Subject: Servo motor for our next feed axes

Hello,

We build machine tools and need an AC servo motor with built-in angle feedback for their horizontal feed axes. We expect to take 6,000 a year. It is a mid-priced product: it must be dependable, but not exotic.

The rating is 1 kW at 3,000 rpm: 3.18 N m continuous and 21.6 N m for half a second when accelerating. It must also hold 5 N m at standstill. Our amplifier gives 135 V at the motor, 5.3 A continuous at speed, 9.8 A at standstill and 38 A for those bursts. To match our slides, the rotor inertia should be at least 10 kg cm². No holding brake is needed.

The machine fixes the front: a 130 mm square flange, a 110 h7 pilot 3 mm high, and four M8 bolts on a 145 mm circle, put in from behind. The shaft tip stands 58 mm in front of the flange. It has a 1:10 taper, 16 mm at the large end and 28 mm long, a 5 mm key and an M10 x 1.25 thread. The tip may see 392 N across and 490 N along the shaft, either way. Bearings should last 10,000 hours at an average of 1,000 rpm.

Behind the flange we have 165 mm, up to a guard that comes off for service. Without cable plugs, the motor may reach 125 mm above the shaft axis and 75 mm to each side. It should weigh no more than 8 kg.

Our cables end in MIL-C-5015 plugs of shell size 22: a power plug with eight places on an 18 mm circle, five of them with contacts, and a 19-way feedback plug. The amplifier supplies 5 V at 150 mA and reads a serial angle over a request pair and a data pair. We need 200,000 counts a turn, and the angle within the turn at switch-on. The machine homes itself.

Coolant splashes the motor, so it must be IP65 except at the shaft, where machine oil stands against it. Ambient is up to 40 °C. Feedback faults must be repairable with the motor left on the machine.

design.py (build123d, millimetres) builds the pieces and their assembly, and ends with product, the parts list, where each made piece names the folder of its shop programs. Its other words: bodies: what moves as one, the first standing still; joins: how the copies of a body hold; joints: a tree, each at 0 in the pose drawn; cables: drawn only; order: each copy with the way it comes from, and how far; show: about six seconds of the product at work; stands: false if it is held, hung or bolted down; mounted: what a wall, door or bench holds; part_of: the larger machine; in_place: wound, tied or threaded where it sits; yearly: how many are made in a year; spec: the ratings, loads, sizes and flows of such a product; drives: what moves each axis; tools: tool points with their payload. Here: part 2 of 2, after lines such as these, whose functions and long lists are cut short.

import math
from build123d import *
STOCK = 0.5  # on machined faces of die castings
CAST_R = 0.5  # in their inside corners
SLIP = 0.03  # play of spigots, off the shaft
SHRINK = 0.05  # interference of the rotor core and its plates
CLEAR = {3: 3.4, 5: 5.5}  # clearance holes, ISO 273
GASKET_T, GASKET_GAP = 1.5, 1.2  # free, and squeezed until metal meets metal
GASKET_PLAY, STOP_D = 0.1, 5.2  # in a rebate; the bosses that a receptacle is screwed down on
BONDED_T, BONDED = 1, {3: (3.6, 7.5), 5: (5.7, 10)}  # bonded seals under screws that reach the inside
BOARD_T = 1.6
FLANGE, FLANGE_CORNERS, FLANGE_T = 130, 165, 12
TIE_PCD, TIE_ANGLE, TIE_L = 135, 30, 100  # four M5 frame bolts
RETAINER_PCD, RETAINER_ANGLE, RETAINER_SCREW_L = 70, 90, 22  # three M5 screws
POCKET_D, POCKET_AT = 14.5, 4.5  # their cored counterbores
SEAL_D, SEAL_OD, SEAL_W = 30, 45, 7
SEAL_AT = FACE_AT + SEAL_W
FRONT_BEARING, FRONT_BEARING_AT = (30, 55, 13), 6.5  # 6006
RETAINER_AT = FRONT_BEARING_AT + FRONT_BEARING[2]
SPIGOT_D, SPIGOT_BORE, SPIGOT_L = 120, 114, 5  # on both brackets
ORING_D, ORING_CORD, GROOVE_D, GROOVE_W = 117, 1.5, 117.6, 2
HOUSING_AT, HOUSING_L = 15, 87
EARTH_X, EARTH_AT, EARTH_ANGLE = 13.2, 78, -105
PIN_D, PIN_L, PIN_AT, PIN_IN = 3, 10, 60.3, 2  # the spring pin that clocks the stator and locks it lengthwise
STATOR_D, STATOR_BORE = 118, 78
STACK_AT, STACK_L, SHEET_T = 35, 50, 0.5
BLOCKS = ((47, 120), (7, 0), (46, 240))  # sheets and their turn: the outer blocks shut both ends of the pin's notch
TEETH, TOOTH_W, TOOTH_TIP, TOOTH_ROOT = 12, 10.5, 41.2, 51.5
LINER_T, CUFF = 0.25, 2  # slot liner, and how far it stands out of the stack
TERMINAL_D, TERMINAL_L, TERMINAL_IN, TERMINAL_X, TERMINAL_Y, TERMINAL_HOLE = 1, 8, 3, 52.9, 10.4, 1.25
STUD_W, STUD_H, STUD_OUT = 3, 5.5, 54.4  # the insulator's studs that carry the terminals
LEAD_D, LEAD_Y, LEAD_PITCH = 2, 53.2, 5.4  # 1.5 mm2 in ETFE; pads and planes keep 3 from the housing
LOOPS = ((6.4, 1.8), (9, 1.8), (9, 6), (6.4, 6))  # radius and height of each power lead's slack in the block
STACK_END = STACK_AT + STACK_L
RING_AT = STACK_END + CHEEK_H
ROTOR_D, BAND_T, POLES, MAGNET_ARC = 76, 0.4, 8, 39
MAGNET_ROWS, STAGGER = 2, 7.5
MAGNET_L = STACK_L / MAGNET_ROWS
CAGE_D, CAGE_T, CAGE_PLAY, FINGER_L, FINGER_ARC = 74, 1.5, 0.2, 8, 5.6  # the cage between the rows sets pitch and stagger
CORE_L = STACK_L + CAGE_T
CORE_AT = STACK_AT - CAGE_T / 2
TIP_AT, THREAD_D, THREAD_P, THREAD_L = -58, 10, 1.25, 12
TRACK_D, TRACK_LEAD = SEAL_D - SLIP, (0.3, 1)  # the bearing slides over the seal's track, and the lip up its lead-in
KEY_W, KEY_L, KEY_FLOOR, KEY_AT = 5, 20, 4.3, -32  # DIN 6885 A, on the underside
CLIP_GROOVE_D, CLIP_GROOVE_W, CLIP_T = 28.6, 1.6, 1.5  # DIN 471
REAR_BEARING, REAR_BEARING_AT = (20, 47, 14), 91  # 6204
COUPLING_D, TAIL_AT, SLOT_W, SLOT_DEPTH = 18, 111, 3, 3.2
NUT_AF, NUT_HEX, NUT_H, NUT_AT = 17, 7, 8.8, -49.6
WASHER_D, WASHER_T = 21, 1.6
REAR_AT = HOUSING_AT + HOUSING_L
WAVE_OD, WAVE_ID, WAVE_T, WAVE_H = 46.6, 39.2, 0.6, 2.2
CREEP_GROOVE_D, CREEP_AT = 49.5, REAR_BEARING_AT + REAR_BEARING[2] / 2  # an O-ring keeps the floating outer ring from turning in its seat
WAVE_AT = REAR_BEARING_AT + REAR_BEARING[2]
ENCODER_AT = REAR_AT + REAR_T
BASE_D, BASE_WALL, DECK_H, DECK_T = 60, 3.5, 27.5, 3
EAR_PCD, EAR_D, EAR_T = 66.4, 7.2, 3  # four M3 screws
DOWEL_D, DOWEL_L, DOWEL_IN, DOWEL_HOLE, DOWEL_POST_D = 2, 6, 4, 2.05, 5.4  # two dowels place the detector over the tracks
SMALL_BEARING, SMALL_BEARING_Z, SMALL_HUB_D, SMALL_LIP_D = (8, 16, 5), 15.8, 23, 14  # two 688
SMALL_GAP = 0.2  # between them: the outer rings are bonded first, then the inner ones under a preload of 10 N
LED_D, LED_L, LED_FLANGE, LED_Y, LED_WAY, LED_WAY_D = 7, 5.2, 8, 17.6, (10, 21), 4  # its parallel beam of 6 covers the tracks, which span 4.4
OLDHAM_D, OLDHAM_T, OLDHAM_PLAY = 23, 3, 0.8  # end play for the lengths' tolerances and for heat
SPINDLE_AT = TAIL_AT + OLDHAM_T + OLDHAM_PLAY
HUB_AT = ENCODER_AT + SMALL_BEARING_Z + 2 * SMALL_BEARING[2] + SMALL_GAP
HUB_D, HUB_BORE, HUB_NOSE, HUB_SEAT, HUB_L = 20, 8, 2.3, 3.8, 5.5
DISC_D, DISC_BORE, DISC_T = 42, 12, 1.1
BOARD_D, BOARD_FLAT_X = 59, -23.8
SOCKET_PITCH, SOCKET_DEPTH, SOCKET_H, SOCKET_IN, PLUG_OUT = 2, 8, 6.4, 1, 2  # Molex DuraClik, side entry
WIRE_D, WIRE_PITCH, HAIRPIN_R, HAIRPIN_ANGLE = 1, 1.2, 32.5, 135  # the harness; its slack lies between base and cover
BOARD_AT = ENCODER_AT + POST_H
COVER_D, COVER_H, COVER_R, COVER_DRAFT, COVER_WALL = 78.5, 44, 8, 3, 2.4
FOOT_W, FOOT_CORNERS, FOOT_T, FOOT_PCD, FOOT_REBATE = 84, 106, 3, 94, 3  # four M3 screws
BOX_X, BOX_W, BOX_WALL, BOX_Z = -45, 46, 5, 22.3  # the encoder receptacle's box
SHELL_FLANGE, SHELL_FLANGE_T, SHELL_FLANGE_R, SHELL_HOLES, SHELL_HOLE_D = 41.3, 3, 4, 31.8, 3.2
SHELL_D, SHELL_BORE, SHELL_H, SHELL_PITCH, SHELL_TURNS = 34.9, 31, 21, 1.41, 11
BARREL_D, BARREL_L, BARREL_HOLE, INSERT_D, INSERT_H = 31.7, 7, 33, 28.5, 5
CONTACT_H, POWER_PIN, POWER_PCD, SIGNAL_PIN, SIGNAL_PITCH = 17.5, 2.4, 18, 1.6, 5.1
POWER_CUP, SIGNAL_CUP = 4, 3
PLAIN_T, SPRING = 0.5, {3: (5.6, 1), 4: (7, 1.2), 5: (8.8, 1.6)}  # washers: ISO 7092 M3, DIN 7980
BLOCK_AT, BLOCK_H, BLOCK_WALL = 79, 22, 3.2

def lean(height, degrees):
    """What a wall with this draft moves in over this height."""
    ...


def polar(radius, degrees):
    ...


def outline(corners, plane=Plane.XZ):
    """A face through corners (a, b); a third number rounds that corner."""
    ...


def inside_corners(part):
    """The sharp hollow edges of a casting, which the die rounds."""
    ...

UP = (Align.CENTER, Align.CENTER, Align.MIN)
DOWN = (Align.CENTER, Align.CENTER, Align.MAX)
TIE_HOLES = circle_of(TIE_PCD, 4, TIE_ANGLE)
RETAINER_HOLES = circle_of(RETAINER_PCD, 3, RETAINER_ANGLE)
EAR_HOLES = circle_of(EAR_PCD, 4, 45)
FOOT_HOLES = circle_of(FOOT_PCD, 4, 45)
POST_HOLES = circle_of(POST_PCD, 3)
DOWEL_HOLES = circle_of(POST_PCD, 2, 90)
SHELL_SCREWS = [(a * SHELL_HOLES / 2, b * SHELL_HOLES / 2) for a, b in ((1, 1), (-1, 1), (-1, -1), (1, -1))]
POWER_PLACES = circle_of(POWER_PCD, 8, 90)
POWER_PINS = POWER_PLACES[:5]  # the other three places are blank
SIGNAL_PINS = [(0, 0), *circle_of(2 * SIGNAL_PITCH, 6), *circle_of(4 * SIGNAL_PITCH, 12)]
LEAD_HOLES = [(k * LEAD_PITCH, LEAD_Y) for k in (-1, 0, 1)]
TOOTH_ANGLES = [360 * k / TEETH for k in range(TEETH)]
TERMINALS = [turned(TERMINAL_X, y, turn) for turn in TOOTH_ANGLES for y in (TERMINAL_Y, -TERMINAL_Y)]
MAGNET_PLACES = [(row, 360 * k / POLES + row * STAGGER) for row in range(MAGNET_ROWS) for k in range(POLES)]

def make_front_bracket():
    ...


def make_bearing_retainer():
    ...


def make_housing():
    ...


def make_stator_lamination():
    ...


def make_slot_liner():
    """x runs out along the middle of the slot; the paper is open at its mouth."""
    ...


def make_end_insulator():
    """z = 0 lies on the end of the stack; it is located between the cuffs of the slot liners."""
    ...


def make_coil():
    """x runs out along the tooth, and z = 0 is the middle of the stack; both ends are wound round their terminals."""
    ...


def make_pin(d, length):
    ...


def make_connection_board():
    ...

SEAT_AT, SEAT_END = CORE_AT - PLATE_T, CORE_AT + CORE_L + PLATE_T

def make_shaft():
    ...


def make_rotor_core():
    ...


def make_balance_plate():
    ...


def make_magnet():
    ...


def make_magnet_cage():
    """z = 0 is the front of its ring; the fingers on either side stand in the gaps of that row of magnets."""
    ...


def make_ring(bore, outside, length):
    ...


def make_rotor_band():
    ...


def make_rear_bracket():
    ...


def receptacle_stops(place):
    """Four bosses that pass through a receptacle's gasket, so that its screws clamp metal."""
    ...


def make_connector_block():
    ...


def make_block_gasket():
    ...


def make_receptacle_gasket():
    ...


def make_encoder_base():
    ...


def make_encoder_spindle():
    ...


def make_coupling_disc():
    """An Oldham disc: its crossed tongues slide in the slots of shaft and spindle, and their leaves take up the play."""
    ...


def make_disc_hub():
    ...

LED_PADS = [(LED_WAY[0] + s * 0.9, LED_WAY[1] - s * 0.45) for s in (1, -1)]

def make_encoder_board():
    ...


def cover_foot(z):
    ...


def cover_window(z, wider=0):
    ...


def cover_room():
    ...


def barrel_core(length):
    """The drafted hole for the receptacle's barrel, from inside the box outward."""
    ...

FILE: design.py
def encoder_cover_casting():
    height, outside = COVER_H + STOCK, COVER_D / 2 + 0.5
    with BuildPart() as casting:
        with BuildSketch(Plane.XY.offset(-STOCK)):
            with Locations((BOX_X - STOCK - lean(height, 0.8), 0)):
                RectangleRounded(-BOX_X, BOX_W, 1.5, align=(Align.MIN, Align.CENTER))
        extrude(amount=height, taper=0.8)
        fillet(casting.faces().sort_by(Axis.Z)[-1].edges(), 0.8)
        revolve(outline([(0, -STOCK), (outside, -STOCK), (outside - lean(height, COVER_DRAFT), COVER_H, COVER_R), (0, COVER_H)]), Axis.Z)
        extrude(cover_foot(-STOCK), amount=FOOT_T + STOCK, taper=3)
        fillet(inside_corners(casting.part).filter_by_position(Axis.Z, FOOT_T - 0.1, BOX_Z), CAST_R)
        split(bisect_by=Plane.YZ.offset(BOX_X))
        add(receptacle_stops(Pos(BOX_X, 0, BOX_Z) * Rot(0, -90, 0)))
        fillet(inside_corners(casting.part).filter_by_position(Axis.X, BOX_X - 0.1, BOX_X + 0.1), CAST_R)
        add([cover_room(), barrel_core(2 * BOX_WALL)], mode=Mode.SUBTRACT)
        loft([cover_window(-STOCK, FOOT_REBATE + 0.1), cover_window(GASKET_GAP, FOOT_REBATE)], mode=Mode.SUBTRACT)
    return casting.part


def make_encoder_cover():
    with BuildPart() as cover:
        add(encoder_cover_casting())
        split(bisect_by=Plane.XY)
        with Locations(*FOOT_HOLES):
            Hole(CLEAR[3] / 2)
        with BuildSketch(Plane.YZ.offset(BOX_X - GASKET_GAP)):
            with Locations(*[(y, BOX_Z + z) for y, z in SHELL_SCREWS]):
                Circle(1.5)  # M3
        extrude(amount=GASKET_GAP + BOX_WALL + 3, mode=Mode.SUBTRACT)
    return cover.part


def make_cover_gasket():
    with BuildPart() as gasket:
        with BuildSketch():
            add(cover_window(0, FOOT_REBATE - GASKET_PLAY))
            add(cover_window(0), mode=Mode.SUBTRACT)
        extrude(amount=GASKET_T)
    return gasket.part


# Bought parts
def make_cap_screw(d, length):
    head, key = {3: (5.5, 2.5), 5: (8.5, 4)}[d]
    with BuildPart() as screw:
        revolve(outline([(0, -length), (0.38 * d, -length), (d / 2, 0.12 * d - length), (d / 2, 0), (head / 2, 0), (head / 2, 0.9 * d), (head / 2 - 0.08 * d, d), (0, d)]), Axis.Z)
        with BuildSketch(Plane.XY.offset(d)):
            RegularPolygon(key / 2, 6, major_radius=False)
        extrude(amount=-0.55 * d, mode=Mode.SUBTRACT)
    return screw.part


def make_pan_screw(d, length):
    head, high = {3: (5.6, 2.4), 4: (8, 3.1)}[d]
    with BuildPart() as screw:
        revolve(outline([(0, -length), (0.38 * d, -length), (d / 2, 0.12 * d - length), (d / 2, 0), (head / 2, 0), (head / 2, high, 0.55 * high), (0, high)]), Axis.Z)
        with BuildSketch(Plane.XY.offset(high)):
            Rectangle(d, 0.22 * d)
            Rectangle(0.22 * d, d)
        extrude(amount=-0.6 * high, mode=Mode.SUBTRACT)
    return screw.part


def make_spring_washer(d):
    outside, thick = SPRING[d]
    with BuildPart() as washer:
        add(make_ring(d + 0.1, outside, thick))
        with Locations(Location((outside / 2, 0, thick / 2), (30, 0, 0))):
            Box(outside / 2, 0.25, 4 * thick, mode=Mode.SUBTRACT)
    return washer.part


def make_spring_pin():
    """Its slot lies in the line of the load."""
    with BuildPart() as pin:
        Cylinder(PIN_D / 2, PIN_L, align=UP)
        chamfer(pin.edges().filter_by(GeomType.CIRCLE), 0.6, 0.3)
        Cylinder(PIN_D / 2 - 0.6, PIN_L, align=UP, mode=Mode.SUBTRACT)
        Box(PIN_D, 0.36, PIN_L, align=(Align.MIN, Align.CENTER, Align.MIN), mode=Mode.SUBTRACT)
    return pin.part


def make_lock_nut():
    with BuildPart() as nut:
        with BuildSketch():
            RegularPolygon(NUT_AF / 2, 6, major_radius=False)
        extrude(amount=NUT_H)
        r = NUT_AF / 2
        revolve(outline([(THREAD_D / 2, 0), (r, 0), (r + 1.5, 0.9), (r + 1.5, NUT_HEX - 0.9), (r - 0.3, NUT_HEX), (r - 0.5, NUT_H, 1.4), (r - 2.3, NUT_H), (r - 2.3, NUT_H - 0.5), (THREAD_D / 2, NUT_H - 0.5)]), Axis.Z, mode=Mode.INTERSECT)
    return nut.part


def make_key():
    with BuildPart() as key:
        with BuildSketch():
            SlotOverall(KEY_L, KEY_W)
        extrude(amount=KEY_W)
        chamfer(key.faces().sort_by(Axis.Z)[0].edges() + key.faces().sort_by(Axis.Z)[-1].edges(), 0.3)
    return key.part


def ball_track(bearing):
    """The radius on which the balls run, and their own."""
    return (bearing[0] + bearing[1]) / 4, 0.14 * (bearing[1] - bearing[0])


def make_inner_ring(bearing):
    track, ball = ball_track(bearing)
    with BuildPart() as ring:
        add(make_ring(bearing[0], 2 * (track - 0.6 * ball), bearing[2]))
        with Locations((0, 0, bearing[2] / 2)):
            Torus(track, ball + 0.05, mode=Mode.SUBTRACT)
    return ring.part


def make_outer_ring(bearing):
    """With the row of balls and both seals, which lie a little below its faces."""
    (track, ball), outside, width = ball_track(bearing), bearing[1] / 2, bearing[2]
    half = [(track - 0.6 * ball + 0.2, 0.3), (track + 0.6 * ball, 0.3), (track + 0.6 * ball, 0), (outside - 0.4, 0), (outside, 0.4)]
    with BuildPart() as ring:
        revolve(outline([*half, *[(r, width - z) for r, z in reversed(half)]]), Axis.Z)
        with Locations((0, 0, width / 2)):
            Torus(track, ball)
    return ring.part


def make_shaft_seal():
    """z = 0 is its closed side; the lip and its garter spring face the machine's oil."""
    r, h, w = TRACK_D / 2, (SEAL_OD - TRACK_D) / 2, SEAL_W
    case = [(0.93, 0), (1, 0.1), (1, 0.9), (0.93, 1), (0.76, 1), (0.72, 0.95), (0.72, 0.28)]
    lip = [(0.3, 0.28), (0.25, 0.42), (0.3, 0.56), (0.44, 0.6), (0.44, 0.72), (0.36, 0.78), (0.42, 0.84), (0.42, 0.95), (0.23, 0.95), (0, 0.72), (0.205, 0.28), (0, 0.1), (0, 0.04), (0.22, 0)]
    with BuildPart() as seal:
        revolve(outline([*[(r + a * h, b * w) for a, b in case], *[(r + a * w, b * w) for a, b in lip]]), Axis.Z)
    return seal.part


def make_circlip():
    inner, lug, wide, gap = CLIP_GROOVE_D / 2, 5, 4, 4.2
    across = (gap + wide) / 2
    with BuildPart() as clip:
        with BuildSketch():
            with Locations((0, 0.7)):
                Circle(inner + 2.8)
            with Locations((-across, -0.6 * inner), (across, -0.6 * inner)):
                Rectangle(wide, inner + lug, align=(Align.CENTER, Align.MAX))
            Circle(inner + lug, mode=Mode.INTERSECT)
            Circle(inner, mode=Mode.SUBTRACT)
            Rectangle(gap, inner + 2 * lug, align=(Align.CENTER, Align.MAX), mode=Mode.SUBTRACT)
            with Locations((-across, -inner - lug / 2), (across, -inner - lug / 2)):
                Circle(1, mode=Mode.SUBTRACT)
        extrude(amount=CLIP_T)
    return clip.part


def make_wave_washer():
    wave = (WAVE_H - WAVE_T) / 2
    edges = [Edge.make_spline([(*polar(d / 2, a), wave + polar(wave, 3 * a)[0]) for a in range(0, 360, 10)], periodic=True) for d in (WAVE_ID, WAVE_OD)]
    with BuildPart() as washer:
        extrude(Face.make_surface_from_curves(*edges), amount=WAVE_T, dir=(0, 0, 1))
    return washer.part


def make_o_ring(bore):
    with BuildPart() as ring:
        Torus((bore + ORING_CORD) / 2, ORING_CORD / 2)
    return ring.part


def make_receptacle_shell():
    """z = 0 is the back of its flange."""
    r, first = SHELL_D / 2, SHELL_H - 1.8 - SHELL_TURNS * SHELL_PITCH
    # The coupling thread as rings
    thread = [(r - depth, first + (k + part) * SHELL_PITCH) for k in range(SHELL_TURNS) for depth, part in ((0, 0.1), (0.75, 0.5), (0, 0.9))]
    with BuildPart() as shell:
        with BuildSketch():
            RectangleRounded(SHELL_FLANGE, SHELL_FLANGE, SHELL_FLANGE_R)
            Circle(r - 1, mode=Mode.SUBTRACT)
            with Locations(*SHELL_SCREWS):
                Circle(SHELL_HOLE_D / 2, mode=Mode.SUBTRACT)
        extrude(amount=SHELL_FLANGE_T)
        revolve(outline([(INSERT_D / 2, -BARREL_L), (BARREL_D / 2, -BARREL_L), (BARREL_D / 2, 0), (r, 0), *thread, (r, SHELL_H - 1.2), (r - 0.8, SHELL_H),
                         (SHELL_BORE / 2, SHELL_H), (SHELL_BORE / 2, INSERT_H), (INSERT_D / 2, INSERT_H)]), Axis.Z)
        with Locations((0, -SHELL_BORE / 2, INSERT_H)):
            Box(2.4, 2.4, CONTACT_H - INSERT_H, align=UP)  # the key that clocks the plug
    return shell.part


def make_receptacle_insert(pins, d, blank=()):
    with BuildPart() as insert:
        with BuildSketch(Plane.XY.offset(-BARREL_L)):
            Circle((INSERT_D - SLIP) / 2)
            with Locations(*pins):
                Circle((d + SLIP) / 2, mode=Mode.SUBTRACT)
        extrude(amount=BARREL_L + INSERT_H)
        for x, y in blank:
            with Locations((x, y, INSERT_H)):
                Hole(d / 2, 2)
    return insert.part


def make_contact(d, cup):
    r, back = d / 2, -BARREL_L - cup
    with BuildPart() as contact:
        revolve(outline([(0, back + 2), (r, back + 2), (r, back), (r + 0.4, back), (r + 0.4, -BARREL_L), (r, -BARREL_L), (r, CONTACT_H, 0.8 * r), (0, CONTACT_H)]), Axis.Z)
    return contact.part


LUG_T, LUG_L, LUG_TUBE = 1.6, 14, 4.2


def make_earth_lug():
    with BuildPart() as lug:
        with BuildSketch():
            Circle(4)
            Rectangle(LUG_L - 6, 3.4, align=(Align.MIN, Align.CENTER))
            Circle(2.15, mode=Mode.SUBTRACT)
        extrude(amount=LUG_T)
        with BuildSketch(Plane.YZ.offset(LUG_L)):
            with Locations((0, LUG_TUBE / 2 + 0.05)):
                Circle(LUG_TUBE / 2)
        extrude(amount=-7)
        with BuildSketch(Plane.YZ.offset(LUG_L)):
            with Locations((0, LUG_TUBE / 2 + 0.05)):
                Circle(1.3)
        extrude(amount=-5, mode=Mode.SUBTRACT)
    return lug.part


def make_led():
    with BuildPart() as led:
        revolve(outline([(0, 0), (LED_FLANGE / 2, 0), (LED_FLANGE / 2, 1), (LED_D / 2, 1), (LED_D / 2, LED_L, 1.4), (0, LED_L)]), Axis.Z)
        with GridLocations(2.5, 0, 2, 1):
            Box(0.5, 0.5, 4, align=DOWN)
    return led.part


def plug_section(ways, tight=0):
    """On the socket's mouth; a rib on top keys the plug."""
    with BuildSketch(Plane.YZ) as section:
        with Locations((0, SOCKET_H / 2 - 0.2)):
            Rectangle(SOCKET_PITCH * ways + 1.8 + tight, 3.4)
            Rectangle(1.2, 2.3, align=(Align.CENTER, Align.MIN))
    return section.sketch


def make_socket(ways):
    """It stands on z = 0, with its mouth at x = 0, facing -x."""
    with BuildPart() as socket:
        Box(SOCKET_DEPTH, SOCKET_PITCH * ways + 3.9, SOCKET_H, align=(Align.MIN, Align.CENTER, Align.MIN))
        extrude(plug_section(ways), amount=SOCKET_DEPTH - 1.5, mode=Mode.SUBTRACT)
    return socket.part


def make_plug(ways):
    with BuildPart() as plug:
        extrude(plug_section(ways, SHRINK), amount=SOCKET_DEPTH - 1.5)
        extrude(plug_section(ways, SHRINK), amount=-PLUG_OUT)
    return plug.part


# Places
AXIS_Z = FLANGE / 2
MOTOR = Location(Plane(origin=(0, 0, AXIS_Z), x_dir=(-1, 0, 0), z_dir=(0, 1, 0)))
FLIP = Rot(180, 0, 0)


def at(station, x=0, y=0):
    return MOTOR * Pos(x, y, station)


def point(place, x=0, y=0, z=0):
    return [round(v, 3) for v in (place * Pos(x, y, z)).position]


BLOCK = Pos(0, BLOCK_AT, FLANGE)
POWER = BLOCK * Pos(0, 0, BLOCK_H + GASKET_GAP)
SIGNAL = at(ENCODER_AT + BOX_Z, BOX_X - GASKET_GAP) * Rot(0, -90, 0)
UNDER = Pos(0, 0, -(GASKET_T + GASKET_GAP) / 2)  # a gasket under its flange
IN_REBATE = Pos(0, 0, GASKET_GAP) * UNDER
EARTH = Pos(EARTH_X, EARTH_AT, FLANGE) * Rot(0, 0, EARTH_ANGLE)
LED = at(ENCODER_AT + DECK_H - DECK_T - 1, 0, LED_Y)
HARNESS = at(BOARD_AT + BOARD_T, BOARD_FLAT_X + SOCKET_IN)
POWER_SEATS, SIGNAL_SEATS = ([place * Pos(x, y, SHELL_FLANGE_T) for x, y in SHELL_SCREWS] for place in (POWER, SIGNAL))
BOARD_SEATS = [at(BOARD_AT + BOARD_T, *hole) for hole in POST_HOLES]
BASE_SEATS = [at(ENCODER_AT + EAR_T, *hole) for hole in EAR_HOLES]
COVER_SEATS = [at(ENCODER_AT + FOOT_T, *hole) for hole in FOOT_HOLES]
ON_PLAIN, ON_SPRING = Pos(0, 0, PLAIN_T), Pos(0, 0, SPRING[3][1])
SHEET_TURNS = [turn for count, turn in BLOCKS for _ in range(count)]
SHEETS = len(SHEET_TURNS)

if __name__ == "__main__":
    lamination, liner, insulator, coil, magnet, plate = make_stator_lamination(), make_slot_liner(), make_end_insulator(), make_coil(), make_magnet(), make_balance_plate()
    shell, gasket, o_ring, plain = make_receptacle_shell(), make_receptacle_gasket(), make_o_ring(ORING_D), make_ring(3.2, 6, PLAIN_T)
    power_pin, signal_pin = make_contact(POWER_PIN, POWER_CUP), make_contact(SIGNAL_PIN, SIGNAL_CUP)
    terminal, dowel = make_pin(TERMINAL_D, TERMINAL_L), make_pin(DOWEL_D, DOWEL_L)
    small_inner, small_outer = make_inner_ring(SMALL_BEARING), make_outer_ring(SMALL_BEARING)
    tie_bolt, retainer_screw, encoder_screw = make_cap_screw(5, TIE_L), make_cap_screw(5, RETAINER_SCREW_L), make_cap_screw(3, 8)
    long_screw, short_screw, board_screw = make_pan_screw(3, 32), make_pan_screw(3, 10), make_pan_screw(3, 8)
    spring_3, spring_5, bonded_3, bonded_5 = make_spring_washer(3), make_spring_washer(5), make_ring(*BONDED[3], BONDED_T), make_ring(*BONDED[5], BONDED_T)
    small_places = [at(ENCODER_AT + SMALL_BEARING_Z + k * (SMALL_BEARING[2] + SMALL_GAP)) for k in (0, 1)]
    assembly = Compound(children=[
        at(0) * make_front_bracket(),  # Front bracket-1
        at(HOUSING_AT) * make_housing(),  # Housing-1
        at(REAR_AT) * make_rear_bracket(),  # Rear bracket-1
        *[at(z) * o_ring for z in (HOUSING_AT + SPIGOT_L / 2, REAR_AT - SPIGOT_L / 2)],  # O-ring
        *[at(ENCODER_AT, *hole) * spring_5 for hole in TIE_HOLES],  # Frame bolt washer
        *[at(ENCODER_AT + SPRING[5][1], *hole) * tie_bolt for hole in TIE_HOLES],  # Frame bolt
        *[at(STACK_AT + k * SHEET_T) * Rot(0, 0, turn) * lamination for k, turn in enumerate(SHEET_TURNS)],  # Stator lamination
        Pos(0, PIN_AT, AXIS_Z + STATOR_D / 2 - PIN_IN) * make_spring_pin(),  # Stator pin-1
        *[at(STACK_AT - CUFF) * Rot(0, 0, turn + 180 / TEETH) * liner for turn in TOOTH_ANGLES],  # Slot liner
        *[place * insulator for place in (at(STACK_AT) * FLIP, at(STACK_END))],  # End insulator
        *[at(STACK_AT + STACK_L / 2) * Rot(0, 0, turn) * coil for turn in TOOTH_ANGLES],  # Coil
        at(RING_AT) * make_connection_board(),  # Connection board-1
        *[at(STACK_END + STUD_H - TERMINAL_IN, *spot) * terminal for spot in TERMINALS],  # Terminal pin
        at(0) * make_shaft(),  # Shaft-1
        at(CORE_AT) * make_rotor_core(),  # Rotor core-1
        *[at(z) * plate for z in (SEAT_AT, CORE_AT + CORE_L)],  # Balance plate
        at(CORE_AT + MAGNET_L) * make_magnet_cage(),  # Magnet cage-1
        *[at(CORE_AT + row * (MAGNET_L + CAGE_T)) * Rot(0, 0, turn) * magnet for row, turn in MAGNET_PLACES],  # Magnet
        at(CORE_AT) * make_rotor_band(),  # Rotor band-1
        at(KEY_AT, 0, -KEY_FLOOR) * Rot(90, 0, 90) * make_key(),  # Key-1
        at(NUT_AT) * make_ring(10.5, WASHER_D, WASHER_T),  # Shaft washer-1
        at(NUT_AT) * Rot(0, 0, -5) * FLIP * make_lock_nut(),  # Lock nut-1
        at(SEAL_AT) * FLIP * make_shaft_seal(),  # Shaft seal-1
        at(FRONT_BEARING_AT - CLIP_T) * make_circlip(),  # Circlip-1
        at(FRONT_BEARING_AT) * make_inner_ring(FRONT_BEARING),  # Front bearing inner ring-1
        at(FRONT_BEARING_AT) * make_outer_ring(FRONT_BEARING),  # Front bearing outer ring-1
        at(RETAINER_AT) * make_bearing_retainer(),  # Bearing retainer-1
        *[at(POCKET_AT, *hole) * FLIP * bonded_5 for hole in RETAINER_HOLES],  # Retainer screw seal
        *[at(POCKET_AT - BONDED_T, *hole) * FLIP * retainer_screw for hole in RETAINER_HOLES],  # Retainer screw
        at(REAR_BEARING_AT) * make_inner_ring(REAR_BEARING),  # Rear bearing inner ring-1
        at(REAR_BEARING_AT) * make_outer_ring(REAR_BEARING),  # Rear bearing outer ring-1
        at(WAVE_AT) * make_wave_washer(),  # Wave washer-1
        at(CREEP_AT) * make_o_ring(REAR_BEARING[1]),  # Bearing O-ring-1
        EARTH * make_earth_lug(),  # Earth lug-1
        EARTH * Pos(0, 0, LUG_T) * make_spring_washer(4),  # Earth washer-1
        EARTH * Pos(0, 0, LUG_T + SPRING[4][1]) * make_pan_screw(4, 8),  # Earth screw-1
        BLOCK * IN_REBATE * make_block_gasket(),  # Block gasket-1
        BLOCK * make_connector_block(),  # Connector block-1
        *[place * UNDER * gasket for place in (POWER, SIGNAL)],  # Receptacle gasket
        POWER * shell,  # Power receptacle shell-1
        POWER * make_receptacle_insert(POWER_PINS, POWER_PIN, POWER_PLACES[len(POWER_PINS):]),  # Power receptacle insert-1
        *[POWER * Pos(x, y) * power_pin for x, y in POWER_PINS],  # Power contact
        *[seat * plain for seat in POWER_SEATS + BOARD_SEATS],  # Plain washer
        *[seat * spring_3 for seat in [seat * ON_PLAIN for seat in POWER_SEATS + BOARD_SEATS] + BASE_SEATS + COVER_SEATS],  # Spring washer
        *[seat * ON_PLAIN * ON_SPRING * long_screw for seat in POWER_SEATS],  # Power receptacle screw
        at(TAIL_AT + OLDHAM_PLAY / 2) * make_coupling_disc(),  # Coupling disc-1
        at(ENCODER_AT) * make_encoder_base(),  # Encoder base-1
        *[seat * ON_SPRING * encoder_screw for seat in BASE_SEATS + COVER_SEATS],  # Encoder screw
        at(SPINDLE_AT) * make_encoder_spindle(),  # Encoder spindle-1
        *[place * small_inner for place in small_places],  # Encoder bearing inner ring
        *[place * small_outer for place in small_places],  # Encoder bearing outer ring
        at(HUB_AT) * make_disc_hub(),  # Disc hub-1
        at(HUB_AT + HUB_SEAT) * make_ring(DISC_BORE, DISC_D, DISC_T),  # Code disc-1
        LED * make_led(),  # Encoder LED-1
        *[at(BOARD_AT - DOWEL_IN, *hole) * dowel for hole in DOWEL_HOLES],  # Board dowel
        at(BOARD_AT) * make_encoder_board(),  # Encoder board-1
        *[seat * ON_PLAIN * ON_SPRING * board_screw for seat in BOARD_SEATS],  # Board screw
        HARNESS * make_socket(6),  # Harness socket-1
        HARNESS * make_plug(6),  # Harness plug-1
        at(ENCODER_AT) * IN_REBATE * make_cover_gasket(),  # Cover gasket-1
        at(ENCODER_AT) * make_encoder_cover(),  # Encoder cover-1
        SIGNAL * make_receptacle_shell(),  # Encoder receptacle shell-1
        SIGNAL * make_receptacle_insert(SIGNAL_PINS, SIGNAL_PIN),  # Encoder receptacle insert-1
        *[SIGNAL * Pos(x, y) * signal_pin for x, y in SIGNAL_PINS],  # Signal contact
        *[seat * bonded_3 for seat in SIGNAL_SEATS],  # Receptacle screw seal
        *[seat * Pos(0, 0, BONDED_T) * short_screw for seat in SIGNAL_SEATS],  # Encoder receptacle screw
    ])


def copies(piece, count, first=1):
    return [f"{piece}-{k}" for k in range(first, first + count)]


def made(folder, material, finish, **more):
    return {"folder": folder, "material": material, "finish": finish, **more}


def bought(name, material, finish, grams, **more):
    return {"bought": name, "material": material, "finish": finish, "grams": grams, **more}


def put(names, way, travel):
    return {"put": [names] if isinstance(names, str) else names, "from": way, "travel": travel}


def wire(d, finish, *stops):
    return {"d": d, "finish": finish, "through": [["frame", spot, way] for spot, way in stops]}


def slack_loop(pin):
    """Round the stator pin and up into a solder cup, so that the receptacle can be lifted out for soldering."""
    (radius, height), cup, bend = LOOPS[pin], POWER * Pos(*POWER_PINS[pin], -BARREL_L - POWER_CUP), BEND * LEAD_D
    middle = Pos(0, PIN_AT, FLANGE + height)
    return (point(middle, radius), FRONT), (point(middle, 0, -radius), LEFT), (point(middle, -radius), REAR), (point(cup, 0, -bend, -bend), REAR), (point(cup), TOP)


def phase_lead(hole, pin):
    """From the connection board forward, up through the window and into its loop."""
    bend = BEND * LEAD_D
    risen = at(RING_AT - bend, hole[0], hole[1] + bend)
    return (point(at(RING_AT, *hole)), FRONT), (point(risen), TOP), (point(at(RING_AT - 2 * bend, hole[0], FLANGE / 2 + LOOPS[0][1])), FRONT), *slack_loop(pin)


def harness_lead(pin, way):
    """From a solder cup along the cover's wall and back to the plug, so that the cover can be lifted off before it is unplugged."""
    cup, plug, bend = SIGNAL * Pos(*SIGNAL_PINS[pin], -BARREL_L - SIGNAL_CUP), plug_way(HARNESS, 6, way), BEND * WIRE_D
    low, high, last = cup.position.Y, plug[1] + WIRE_PITCH * (1.6 - way), bend + WIRE_PITCH * (6 - way)
    wall = lambda station, turn=0: point(at(station, *polar(HAIRPIN_R, HAIRPIN_ANGLE - turn)))
    along = lambda sense: point(Rot(*MOTOR.orientation), *polar(sense, HAIRPIN_ANGLE + 90))
    return [(point(cup), LEFT), (point(cup, 0, bend, -bend), TOP), (wall(low), along(-1)), (wall((low + high) / 2, math.degrees((high - low) / 2 / HAIRPIN_R)), REAR),
            (wall(high), along(1)), (point(Pos(plug[0], high, plug[2]), last, 0, last), BOTTOM), (plug, LEFT)]


def lamp_lead(x, pad):
    """From the LED's leg in a half circle, then back through the deck to the board."""
    leg, back = point(LED, x, 0, -4), point(at(LED.position.Y - 4, *pad))
    step = Vector(back) - Vector(leg)
    return (leg, FRONT), (point(Pos(Vector(leg) + step / 2), y=-step.length / 2), point(Pos(step.normalized()))), (back, REAR), (point(at(BOARD_AT, *pad)), REAR)


FRONT, REAR, TOP, BOTTOM, RIGHT, LEFT = [0, -1, 0], [0, 1, 0], [0, 0, 1], [0, 0, -1], [1, 0, 0], [-1, 0, 0]
LAMINATIONS, COILS, MAGNETS = copies("Stator lamination", SHEETS), copies("Coil", TEETH), copies("Magnet", MAGNET_ROWS * POLES)
LINERS, INSULATORS, PLATES = copies("Slot liner", TEETH), copies("End insulator", 2), copies("Balance plate", 2)
TERMINAL_PINS, DOWELS = copies("Terminal pin", len(TERMINALS)), copies("Board dowel", len(DOWEL_HOLES))
POWER_RECEPTACLE = ["Power receptacle shell-1", "Power receptacle insert-1", *copies("Power contact", len(POWER_PINS))]
ENCODER_RECEPTACLE = ["Encoder receptacle shell-1", "Encoder receptacle insert-1", *copies("Signal contact", len(SIGNAL_PINS))]
POWER_NAME = "circular power receptacle MS3102A, shell size 22, 8 places on a circle of 18, 5 pins fitted, 500 V, 23 A"
SIGNAL_NAME = "circular signal receptacle MS3102A22-14P, 19 pins, 13 A"
FRONT_NAME, REAR_NAME, SMALL_NAME = "ball bearing 6006-2RZ, 30 x 55 x 13", "ball bearing 6204-2RZ, 20 x 47 x 14", "ball bearing 688-2Z, 8 x 16 x 5"
BEND = 3.1  # a wire's bend radius, in diameters
PLUG_Z = SOCKET_H / 2 - 0.2
plug_way = lambda place, ways, k: point(place, -PLUG_OUT, SOCKET_PITCH * (k - (ways - 1) / 2), PLUG_Z)

product = {
    "name": "AC servo motor, 1 kW, 130 mm flange, taper shaft",
    "yearly": 6000,
    "pieces": {
        "Front bracket": made("front_bracket", "aluminium A380", "aluminium", inside="black paint"),  # its edge is painted black too; only the turned faces are bright
        "Housing": made("housing", "aluminium 6063-T6", "black paint"),
        "Rear bracket": made("rear_bracket", "aluminium A380", "black paint"),
        "Bearing retainer": made("bearing_retainer", "structural steel S355", "zinc steel"),
        "Stator lamination": made("stator_lamination", "electrical steel M400-50A", "steel"),
        "End insulator": made("end_insulator", "PBT-GF30 V0", "#e6dcc0 plastic"),
        "Connection board": made("connection_board", "FR4", "green"),
        "Shaft": made("shaft", "steel C45", "bright steel"),
        "Rotor core": made("rotor_core", "structural steel S355", "steel"),
        "Magnet cage": made("magnet_cage", "PBT-GF30 V0", "#e6dcc0 plastic"),
        "Balance plate": made("balance_plate", "brass C260", "brass"),
        "Connector block": made("connector_block", "aluminium A380", "black paint"),
        "Block gasket": made("block_gasket", "rubber NBR", "black rubber"),
        "Receptacle gasket": made("receptacle_gasket", "rubber NBR", "black rubber"),
        "Coupling disc": made("coupling_disc", "PPS-GF40", "black plastic"),  # a sliding grade; its leaves keep their spring on the hot shaft
        "Encoder base": made("encoder_base", "aluminium A380", "aluminium"),
        "Encoder spindle": made("encoder_spindle", "stainless steel 303", "stainless steel"),
        "Disc hub": made("disc_hub", "aluminium 6061-T6", "aluminium"),
        "Encoder board": made("encoder_board", "FR4", "green"),
        "Encoder cover": made("encoder_cover", "aluminium A380", "black paint"),
        "Cover gasket": made("cover_gasket", "rubber NBR", "black rubber"),
        "Coil": bought("enamelled copper winding wire 0.6, class F, 14 m", "copper", "copper", 36),
        "Slot liner": bought("aramid slot insulation paper 0.25, class H, strip 54 wide", "aramid paper", "#efe8d2 plastic", 0.8, flexible=True),  # cut and folded as it is fed in
        "Magnet": bought("neodymium arc magnet N45SH, R34 x 3.6 x 25, 39 deg", "neodymium", "nickel", 16.2),
        "Rotor band": bought("glass banding tape, resin impregnated, 0.2 x 25", "glass fibre tape", "#d9cf9a plastic", 9),
        "Terminal pin": bought("knurled terminal pin 1 x 8, tinned", "phosphor bronze", "tin", 0.055),
        "Front bearing inner ring": bought(FRONT_NAME, "bearing steel 100Cr6", "bright steel", 38),
        "Front bearing outer ring": bought(FRONT_NAME, "bearing steel 100Cr6", "bright steel", 78),
        "Rear bearing inner ring": bought(REAR_NAME, "bearing steel 100Cr6", "bright steel", 30),
        "Rear bearing outer ring": bought(REAR_NAME, "bearing steel 100Cr6", "bright steel", 76),
        "Encoder bearing inner ring": bought(SMALL_NAME, "bearing steel 100Cr6", "bright steel", 1.2),
        "Encoder bearing outer ring": bought(SMALL_NAME, "bearing steel 100Cr6", "bright steel", 2.8),
        "Shaft seal": bought("rotary shaft seal 30 x 45 x 7, type AS, nbr", "rubber", "black rubber", 14),
        "Circlip": bought("shaft circlip DIN 471 30 x 1.5, groove 28.6 x 1.6", "spring steel", "blackened spring steel", 3.2),
        "Wave washer": bought("wave spring washer for bearing 6204, 46.6 x 39.2 x 0.6, 90 N", "spring steel", "bright steel", 2.3, flexible=True),

        "Bearing O-ring": {"bought": f"ORING {REAR_BEARING[1]}x{ORING_CORD}"},  # greased: it drags with 30 N against the wave washer's 90
        "Stator pin": bought("slotted spring pin ISO 8752 3 x 10, heavy duty, 6.32 kN", "spring steel", "oiled spring steel", 0.33, flexible=True),
        "O-ring": {"bought": "ORING 117x1.5"},
        "Key": bought("parallel key DIN6885 A 5 x 5 x 20, steel C45", "steel C45", "bright steel", 3.7),
        "Shaft washer": bought("plain washer JIS B 1256, 10.5 x 21 x 1.6", "steel", "zinc steel", 3.3),
        "Lock nut": bought("all-metal lock nut M10x1.25, 17 across flats", "steel", "zinc steel", 10,  # run on for shipping; 17 N m draws a hub onto the taper
                           threads=[{"male": False, "d": THREAD_D, "pitch": THREAD_P, "from": [0, 0, 0], "to": [0, 0, NUT_H - 0.5]}]),
        "Frame bolt": {"bought": f"ISO4762 M5x{TIE_L}", "finish": "blackened steel"},
        "Frame bolt washer": bought("spring lock washer M5, DIN 7980, square section, 5.1 x 8.8 x 1.6", "spring steel", "blackened steel", 0.42),
        "Retainer screw": {"bought": f"ISO4762 M5x{RETAINER_SCREW_L}", "finish": "blackened steel"},  # this length is of DIN 912; 2 N m, with thread locker
        "Retainer screw seal": bought("bonded seal M5, 5.7 x 10 x 1, nitrile", "zinc steel", "blackened steel", 0.26),
        "Earth lug": bought("bare ring terminal 2.5 mm2, M4", "copper, tinned", "tin", 1.2),
        "Earth washer": bought("spring lock washer M4, DIN 7980, square section, 4.1 x 7 x 1.2", "zinc steel", "zinc steel", 0.19),
        "Earth screw": {"bought": "ISO7045 M4x8"},
        "Power receptacle shell": bought(POWER_NAME, "aluminium", "black paint", 26),
        "Power receptacle insert": bought(POWER_NAME, "bakelite", "black plastic", 10),
        "Power contact": bought(POWER_NAME, "brass", "silver", 1.1),
        "Encoder receptacle shell": bought(SIGNAL_NAME, "aluminium", "black paint", 26),
        "Encoder receptacle insert": bought(SIGNAL_NAME, "bakelite", "black plastic", 10),
        "Signal contact": bought(SIGNAL_NAME, "brass", "silver", 0.5),
        "Plain washer": bought("plain washer M3, ISO 7092 small series, 3.2 x 6 x 0.5", "zinc steel", "zinc steel", 0.08),
        "Spring washer": bought("spring lock washer M3, DIN 7980, square section, 3.1 x 5.6 x 1", "zinc steel", "zinc steel", 0.1),
        "Power receptacle screw": {"bought": "ISO7045 M3x32", "finish": "zinc steel"},  # this length is of JIS B 1111
        "Encoder receptacle screw": {"bought": "ISO7045 M3x10", "finish": "zinc steel"},  # with thread locker
        "Receptacle screw seal": bought("bonded seal M3, 3.6 x 7.5 x 1, nitrile", "zinc steel", "zinc steel", 0.19),
        "Encoder screw": {"bought": "ISO4762 M3x8", "finish": "blackened steel"},
        "Board screw": {"bought": "ISO7045 M3x8"},
        "Code disc": bought("glass code disc 42 x 12 x 1.1, 1024 lines and 10 absolute tracks", "glass", "clear", 3.5),
        "Encoder LED": bought("infrared encoder LED 850 nm with collimating lens, case 7, parallel beam 6, 50 mA, 125 C", "epoxy", "clear", 0.35),
        "Board dowel": {"bought": f"ISO2338 {DOWEL_D}x{DOWEL_L}"},
        "Harness socket": bought("socket Molex DuraClik 502352, 6 ways, 3 A, 125 C", "PA6-GF30", "white plastic", 0.9),
        "Harness plug": bought("plug Molex DuraClik, 6 ways, 3 A, 125 C", "PBT-GF30", "white plastic", 0.5),
    },
    "bodies": {  # the coupling disc slides a few hundredths in its slots as it turns with the rotor
        "frame": ["Housing-1"],
        "rotor": ["Shaft-1", "Rotor core-1", *PLATES, "Magnet cage-1", *MAGNETS, "Rotor band-1", "Key-1", "Shaft washer-1", "Lock nut-1", "Circlip-1",
                  "Front bearing inner ring-1", "Rear bearing inner ring-1", "Coupling disc-1", "Encoder spindle-1", *copies("Encoder bearing inner ring", 2), "Disc hub-1", "Code disc-1"],
    },
    "joins": [
        *[[a, b, "glue"] for a, b in zip(LAMINATIONS, LAMINATIONS[1:])],  # bonding varnish, baked in the stack
        *[[sheet, "Housing-1", "press"] for sheet in LAMINATIONS],
        ["Stator pin-1", "Housing-1", "press"],
        *[[insulator, LAMINATIONS[end], "glue"] for end, insulator in zip((0, -1), INSULATORS)],  # these three by the impregnating resin
        *[[coil, insulator, "glue"] for coil in COILS for insulator in INSULATORS],
        *[[liner, part, "glue"] for liner, coil in zip(LINERS, COILS) for part in (LAMINATIONS[0], coil)],
        *[[pin, INSULATORS[1], "press"] for pin in TERMINAL_PINS],
        *[[pin, part, "solder"] for k, pin in enumerate(TERMINAL_PINS) for part in (COILS[k // 2], "Connection board-1")],
        *[[part, "Shaft-1", "press"] for part in ("Rotor core-1", *PLATES, "Front bearing inner ring-1", "Rear bearing inner ring-1", "Key-1")],  # the core is shrunk on before it has its magnets
        *[[part, "Rotor core-1", "glue"] for part in (*PLATES, "Magnet cage-1")],
        *[[magnet, part, "glue"] for magnet in MAGNETS for part in ("Rotor core-1", "Rotor band-1")],
        ["Circlip-1", "Shaft-1", "snap"],
        ["Shaft seal-1", "Front bracket-1", "press"],
        ["Disc hub-1", "Encoder spindle-1", "glue"],
        *[[ring, "Encoder spindle-1", "glue"] for ring in copies("Encoder bearing inner ring", 2)],
        *[[ring, "Encoder base-1", "glue"] for ring in copies("Encoder bearing outer ring", 2)],
        *[[part, unit[1], "glue"] for unit in (POWER_RECEPTACLE, ENCODER_RECEPTACLE) for part in (unit[0], *unit[2:])],  # insert and contacts are locked in the shell as sold
        ["Code disc-1", "Disc hub-1", "glue"],
        ["Encoder LED-1", "Encoder base-1", "glue"],
        *[[dowel, "Encoder base-1", "press"] for dowel in DOWELS],
        ["Harness socket-1", "Encoder board-1", "solder"],
        ["Harness plug-1", "Harness socket-1", "press"],  # held by its latch
    ],
    "joints": [{"name": "shaft", "type": "hinge", "on": "frame", "moves": "rotor", "at": point(at(RETAINER_AT)), "axis": FRONT}],
    "drives": [{"joint": "shaft", "by": ["Coil-1", "Magnet-1"], "rated": 3.18, "peak": 21.6, "speed": 18000, "brake": False}],
    "tools": [{"on": "Shaft-1", "at": point(at(TIP_AT)), "payload_kg": 40}],  # 392 N across the tip
    # Motor rail: the amplifier, 3 x 135 V, 5.3 A rated, 9.8 A at stall, 38 A peak. Three power pins, leads of 1.5 mm2, connection board, terminal pins, coils.
    # Earth: a fourth pin, a lead of 1.5 mm2, and a lug on its own screw in the housing. The fifth pin is spare; there is no brake.
    # Brackets, block, cover and receptacles are earthed through their bare joint faces, which the screws clamp metal to metal.
    # Encoder rail: the amplifier, 5 V, 0.15 A. Six wires from the encoder receptacle to the harness plug: 5 V, 0 V, data pair, request pair.
    # The board feeds the LED by two wires. The overheat sensor is on that board, so no lead joins the winding's room to the 5 V side.
    # The angle is absolute within a turn, and the machine homes its axis. Fuses, the winding's overload trip and the stop circuit are the amplifier's.
    "cables": [
        wire(LEAD_D, "green plastic", (point(EARTH, LUG_L, 0, LUG_TUBE / 2), point(Pos(*polar(1, EARTH_ANGLE)))), *slack_loop(1)),
        *[wire(LEAD_D, colour, *phase_lead(hole, pin)) for hole, pin, colour in zip(LEAD_HOLES, (2, 3, 0), ("red plastic", "white plastic", "black plastic"))],
        *[wire(WIRE_D, colour, *harness_lead(pin, way))
          for way, (pin, colour) in enumerate(zip((13, 14, 4, 5, 0, 6), ("red plastic", "black plastic", "blue plastic", "white plastic", "yellow plastic", "grey plastic")))],
        *[wire(0.8, colour, *lamp_lead(x, pad)) for x, pad, colour in zip((1.25, -1.25), LED_PADS, ("red plastic", "black plastic"))],
    ],
    "order": [
        put("Housing-1", TOP, 10),
        {"group": "stator", "steps": [
            *[put(sheet, REAR, 10) for sheet in LAMINATIONS],
            put(LINERS, REAR, 60),
            put(INSULATORS[0], FRONT, 10),
            put(INSULATORS[1], REAR, 10),
            put(TERMINAL_PINS, REAR, 10),
            {"put": COILS, "in_place": "wound"},
            put("Connection board-1", REAR, 10)]},
        put("@stator", FRONT, 90),
        put("Stator pin-1", TOP, 15),
        {"group": "rotor", "steps": [
            put("Shaft-1", TOP, 10),
            put("Balance plate-1", REAR, 90),
            put("Rotor core-1", REAR, 90),
            put("Magnet cage-1", REAR, 40),
            # The magnets go on unmagnetised; the banded rotor is magnetised in a fixture that takes it by the coupling slot
            *[put(magnet, point(Rot(*MOTOR.orientation), *polar(1, turn + MAGNET_ARC / 2)), 10) for magnet, (_, turn) in zip(MAGNETS, MAGNET_PLACES)],
            put("Balance plate-2", REAR, 40),
            {"put": ["Rotor band-1"], "in_place": "wound"},
            put(["Rear bearing inner ring-1", "Rear bearing outer ring-1"], REAR, 30),
            put("Bearing retainer-1", FRONT, 90),
            put(["Front bearing inner ring-1", "Front bearing outer ring-1"], FRONT, 90),
            put("Circlip-1", FRONT, 70),
            put("Front bracket-1", FRONT, 90),
            put(copies("Retainer screw seal", 3), FRONT, 15),
            put(copies("Retainer screw", 3), FRONT, 40),
            put("Shaft seal-1", FRONT, 70),
            put("O-ring-1", REAR, 100)]},
        put("@rotor", FRONT, 110),
        {"group": "rear end", "steps": [put("Rear bracket-1", TOP, 10), put("O-ring-2", FRONT, 20), put("Wave washer-1", FRONT, 25), put("Bearing O-ring-1", FRONT, 15)]},
        put("@rear end", REAR, 30),
        put(copies("Frame bolt washer", 4), REAR, 10),
        put(copies("Frame bolt", 4), REAR, 110),
        put("Earth lug-1", TOP, 10),
        put("Earth washer-1", TOP, 10),
        put("Earth screw-1", TOP, 15),
        put("Block gasket-1", TOP, 15),
        put("Connector block-1", TOP, 15),
        put("Receptacle gasket-1", TOP, 10),
        put(POWER_RECEPTACLE, TOP, 20),
        put(copies("Plain washer", 4), TOP, 25),
        put(copies("Spring washer", 4), TOP, 25),
        put(copies("Power receptacle screw", 4), TOP, 55),
        put("Coupling disc-1", REAR, 10),
        {"group": "encoder", "steps": [
            put("Encoder base-1", TOP, 10),
            put(DOWELS, REAR, 10),
            put("Encoder LED-1", FRONT, 35),
            put(["Encoder bearing inner ring-2", "Encoder bearing outer ring-2"], FRONT, 30),
            put(["Encoder bearing inner ring-1", "Encoder bearing outer ring-1"], FRONT, 30),
            put("Encoder spindle-1", FRONT, 35),
            put("Disc hub-1", REAR, 10),
            put("Code disc-1", REAR, 10),  # centred to 0.003 under a microscope as the spindle turns, then its glue is cured by light
            {"group": "board", "steps": [put("Encoder board-1", TOP, 10), put("Harness socket-1", REAR, 10)]},
            put("@board", REAR, 10),
            put(copies("Plain washer", 3, 5), REAR, 10),
            put(copies("Spring washer", 3, 5), REAR, 10),
            put(copies("Board screw", 3), REAR, 15)]},
        put("@encoder", REAR, 20),
        put(copies("Spring washer", 4, 8), REAR, 45),
        put(copies("Encoder screw", 4), REAR, 50),
        {"group": "cover", "steps": [
            put("Encoder cover-1", TOP, 10),
            put("Cover gasket-1", FRONT, 10),
            put("Receptacle gasket-2", RIGHT, 10),
            put(ENCODER_RECEPTACLE, RIGHT, 20),
            put(copies("Receptacle screw seal", 4), RIGHT, 25),
            put(copies("Encoder receptacle screw", 4), RIGHT, 30)]},
        put("Harness plug-1", RIGHT, 8),
        put("@cover", REAR, 45),
        put(copies("Spring washer", 4, 12), REAR, 45),
        put(copies("Encoder screw", 4, 5), REAR, 55),
        # Direct current in two phases holds the rotor, and the encoder stores that angle as its commutation zero
        put("Key-1", BOTTOM, 10),
        put("Shaft washer-1", FRONT, 15),
        put("Lock nut-1", FRONT, 15),
    ],
    "show": [{"move": {"shaft": 90}, "seconds": 1}, {"move": {"shaft": 1170}, "seconds": 2.5, "steady": True}, {"move": {"shaft": 990}, "seconds": 1}, {"move": {"shaft": 0}, "seconds": 2}],
    "spec": {"grams": 7000, "size": [130, 207, 175], "volts": 135, "watts": 1000, "ip": 65, "mates": [["Front bracket-1", "PCD 145"]],
             "loads": [{"on": "Shaft-1", "newtons": 392, "way": BOTTOM, "at": point(at(TIP_AT))}, {"on": "Shaft-1", "newtons": 490, "way": REAR, "at": point(at(TIP_AT))},
                       {"joint": "shaft", "newton_metres": 21.6}]},
    "part_of": "machine tool feed axis",
    "stands": False,
    "mounted": ["Front bracket-1"],
}
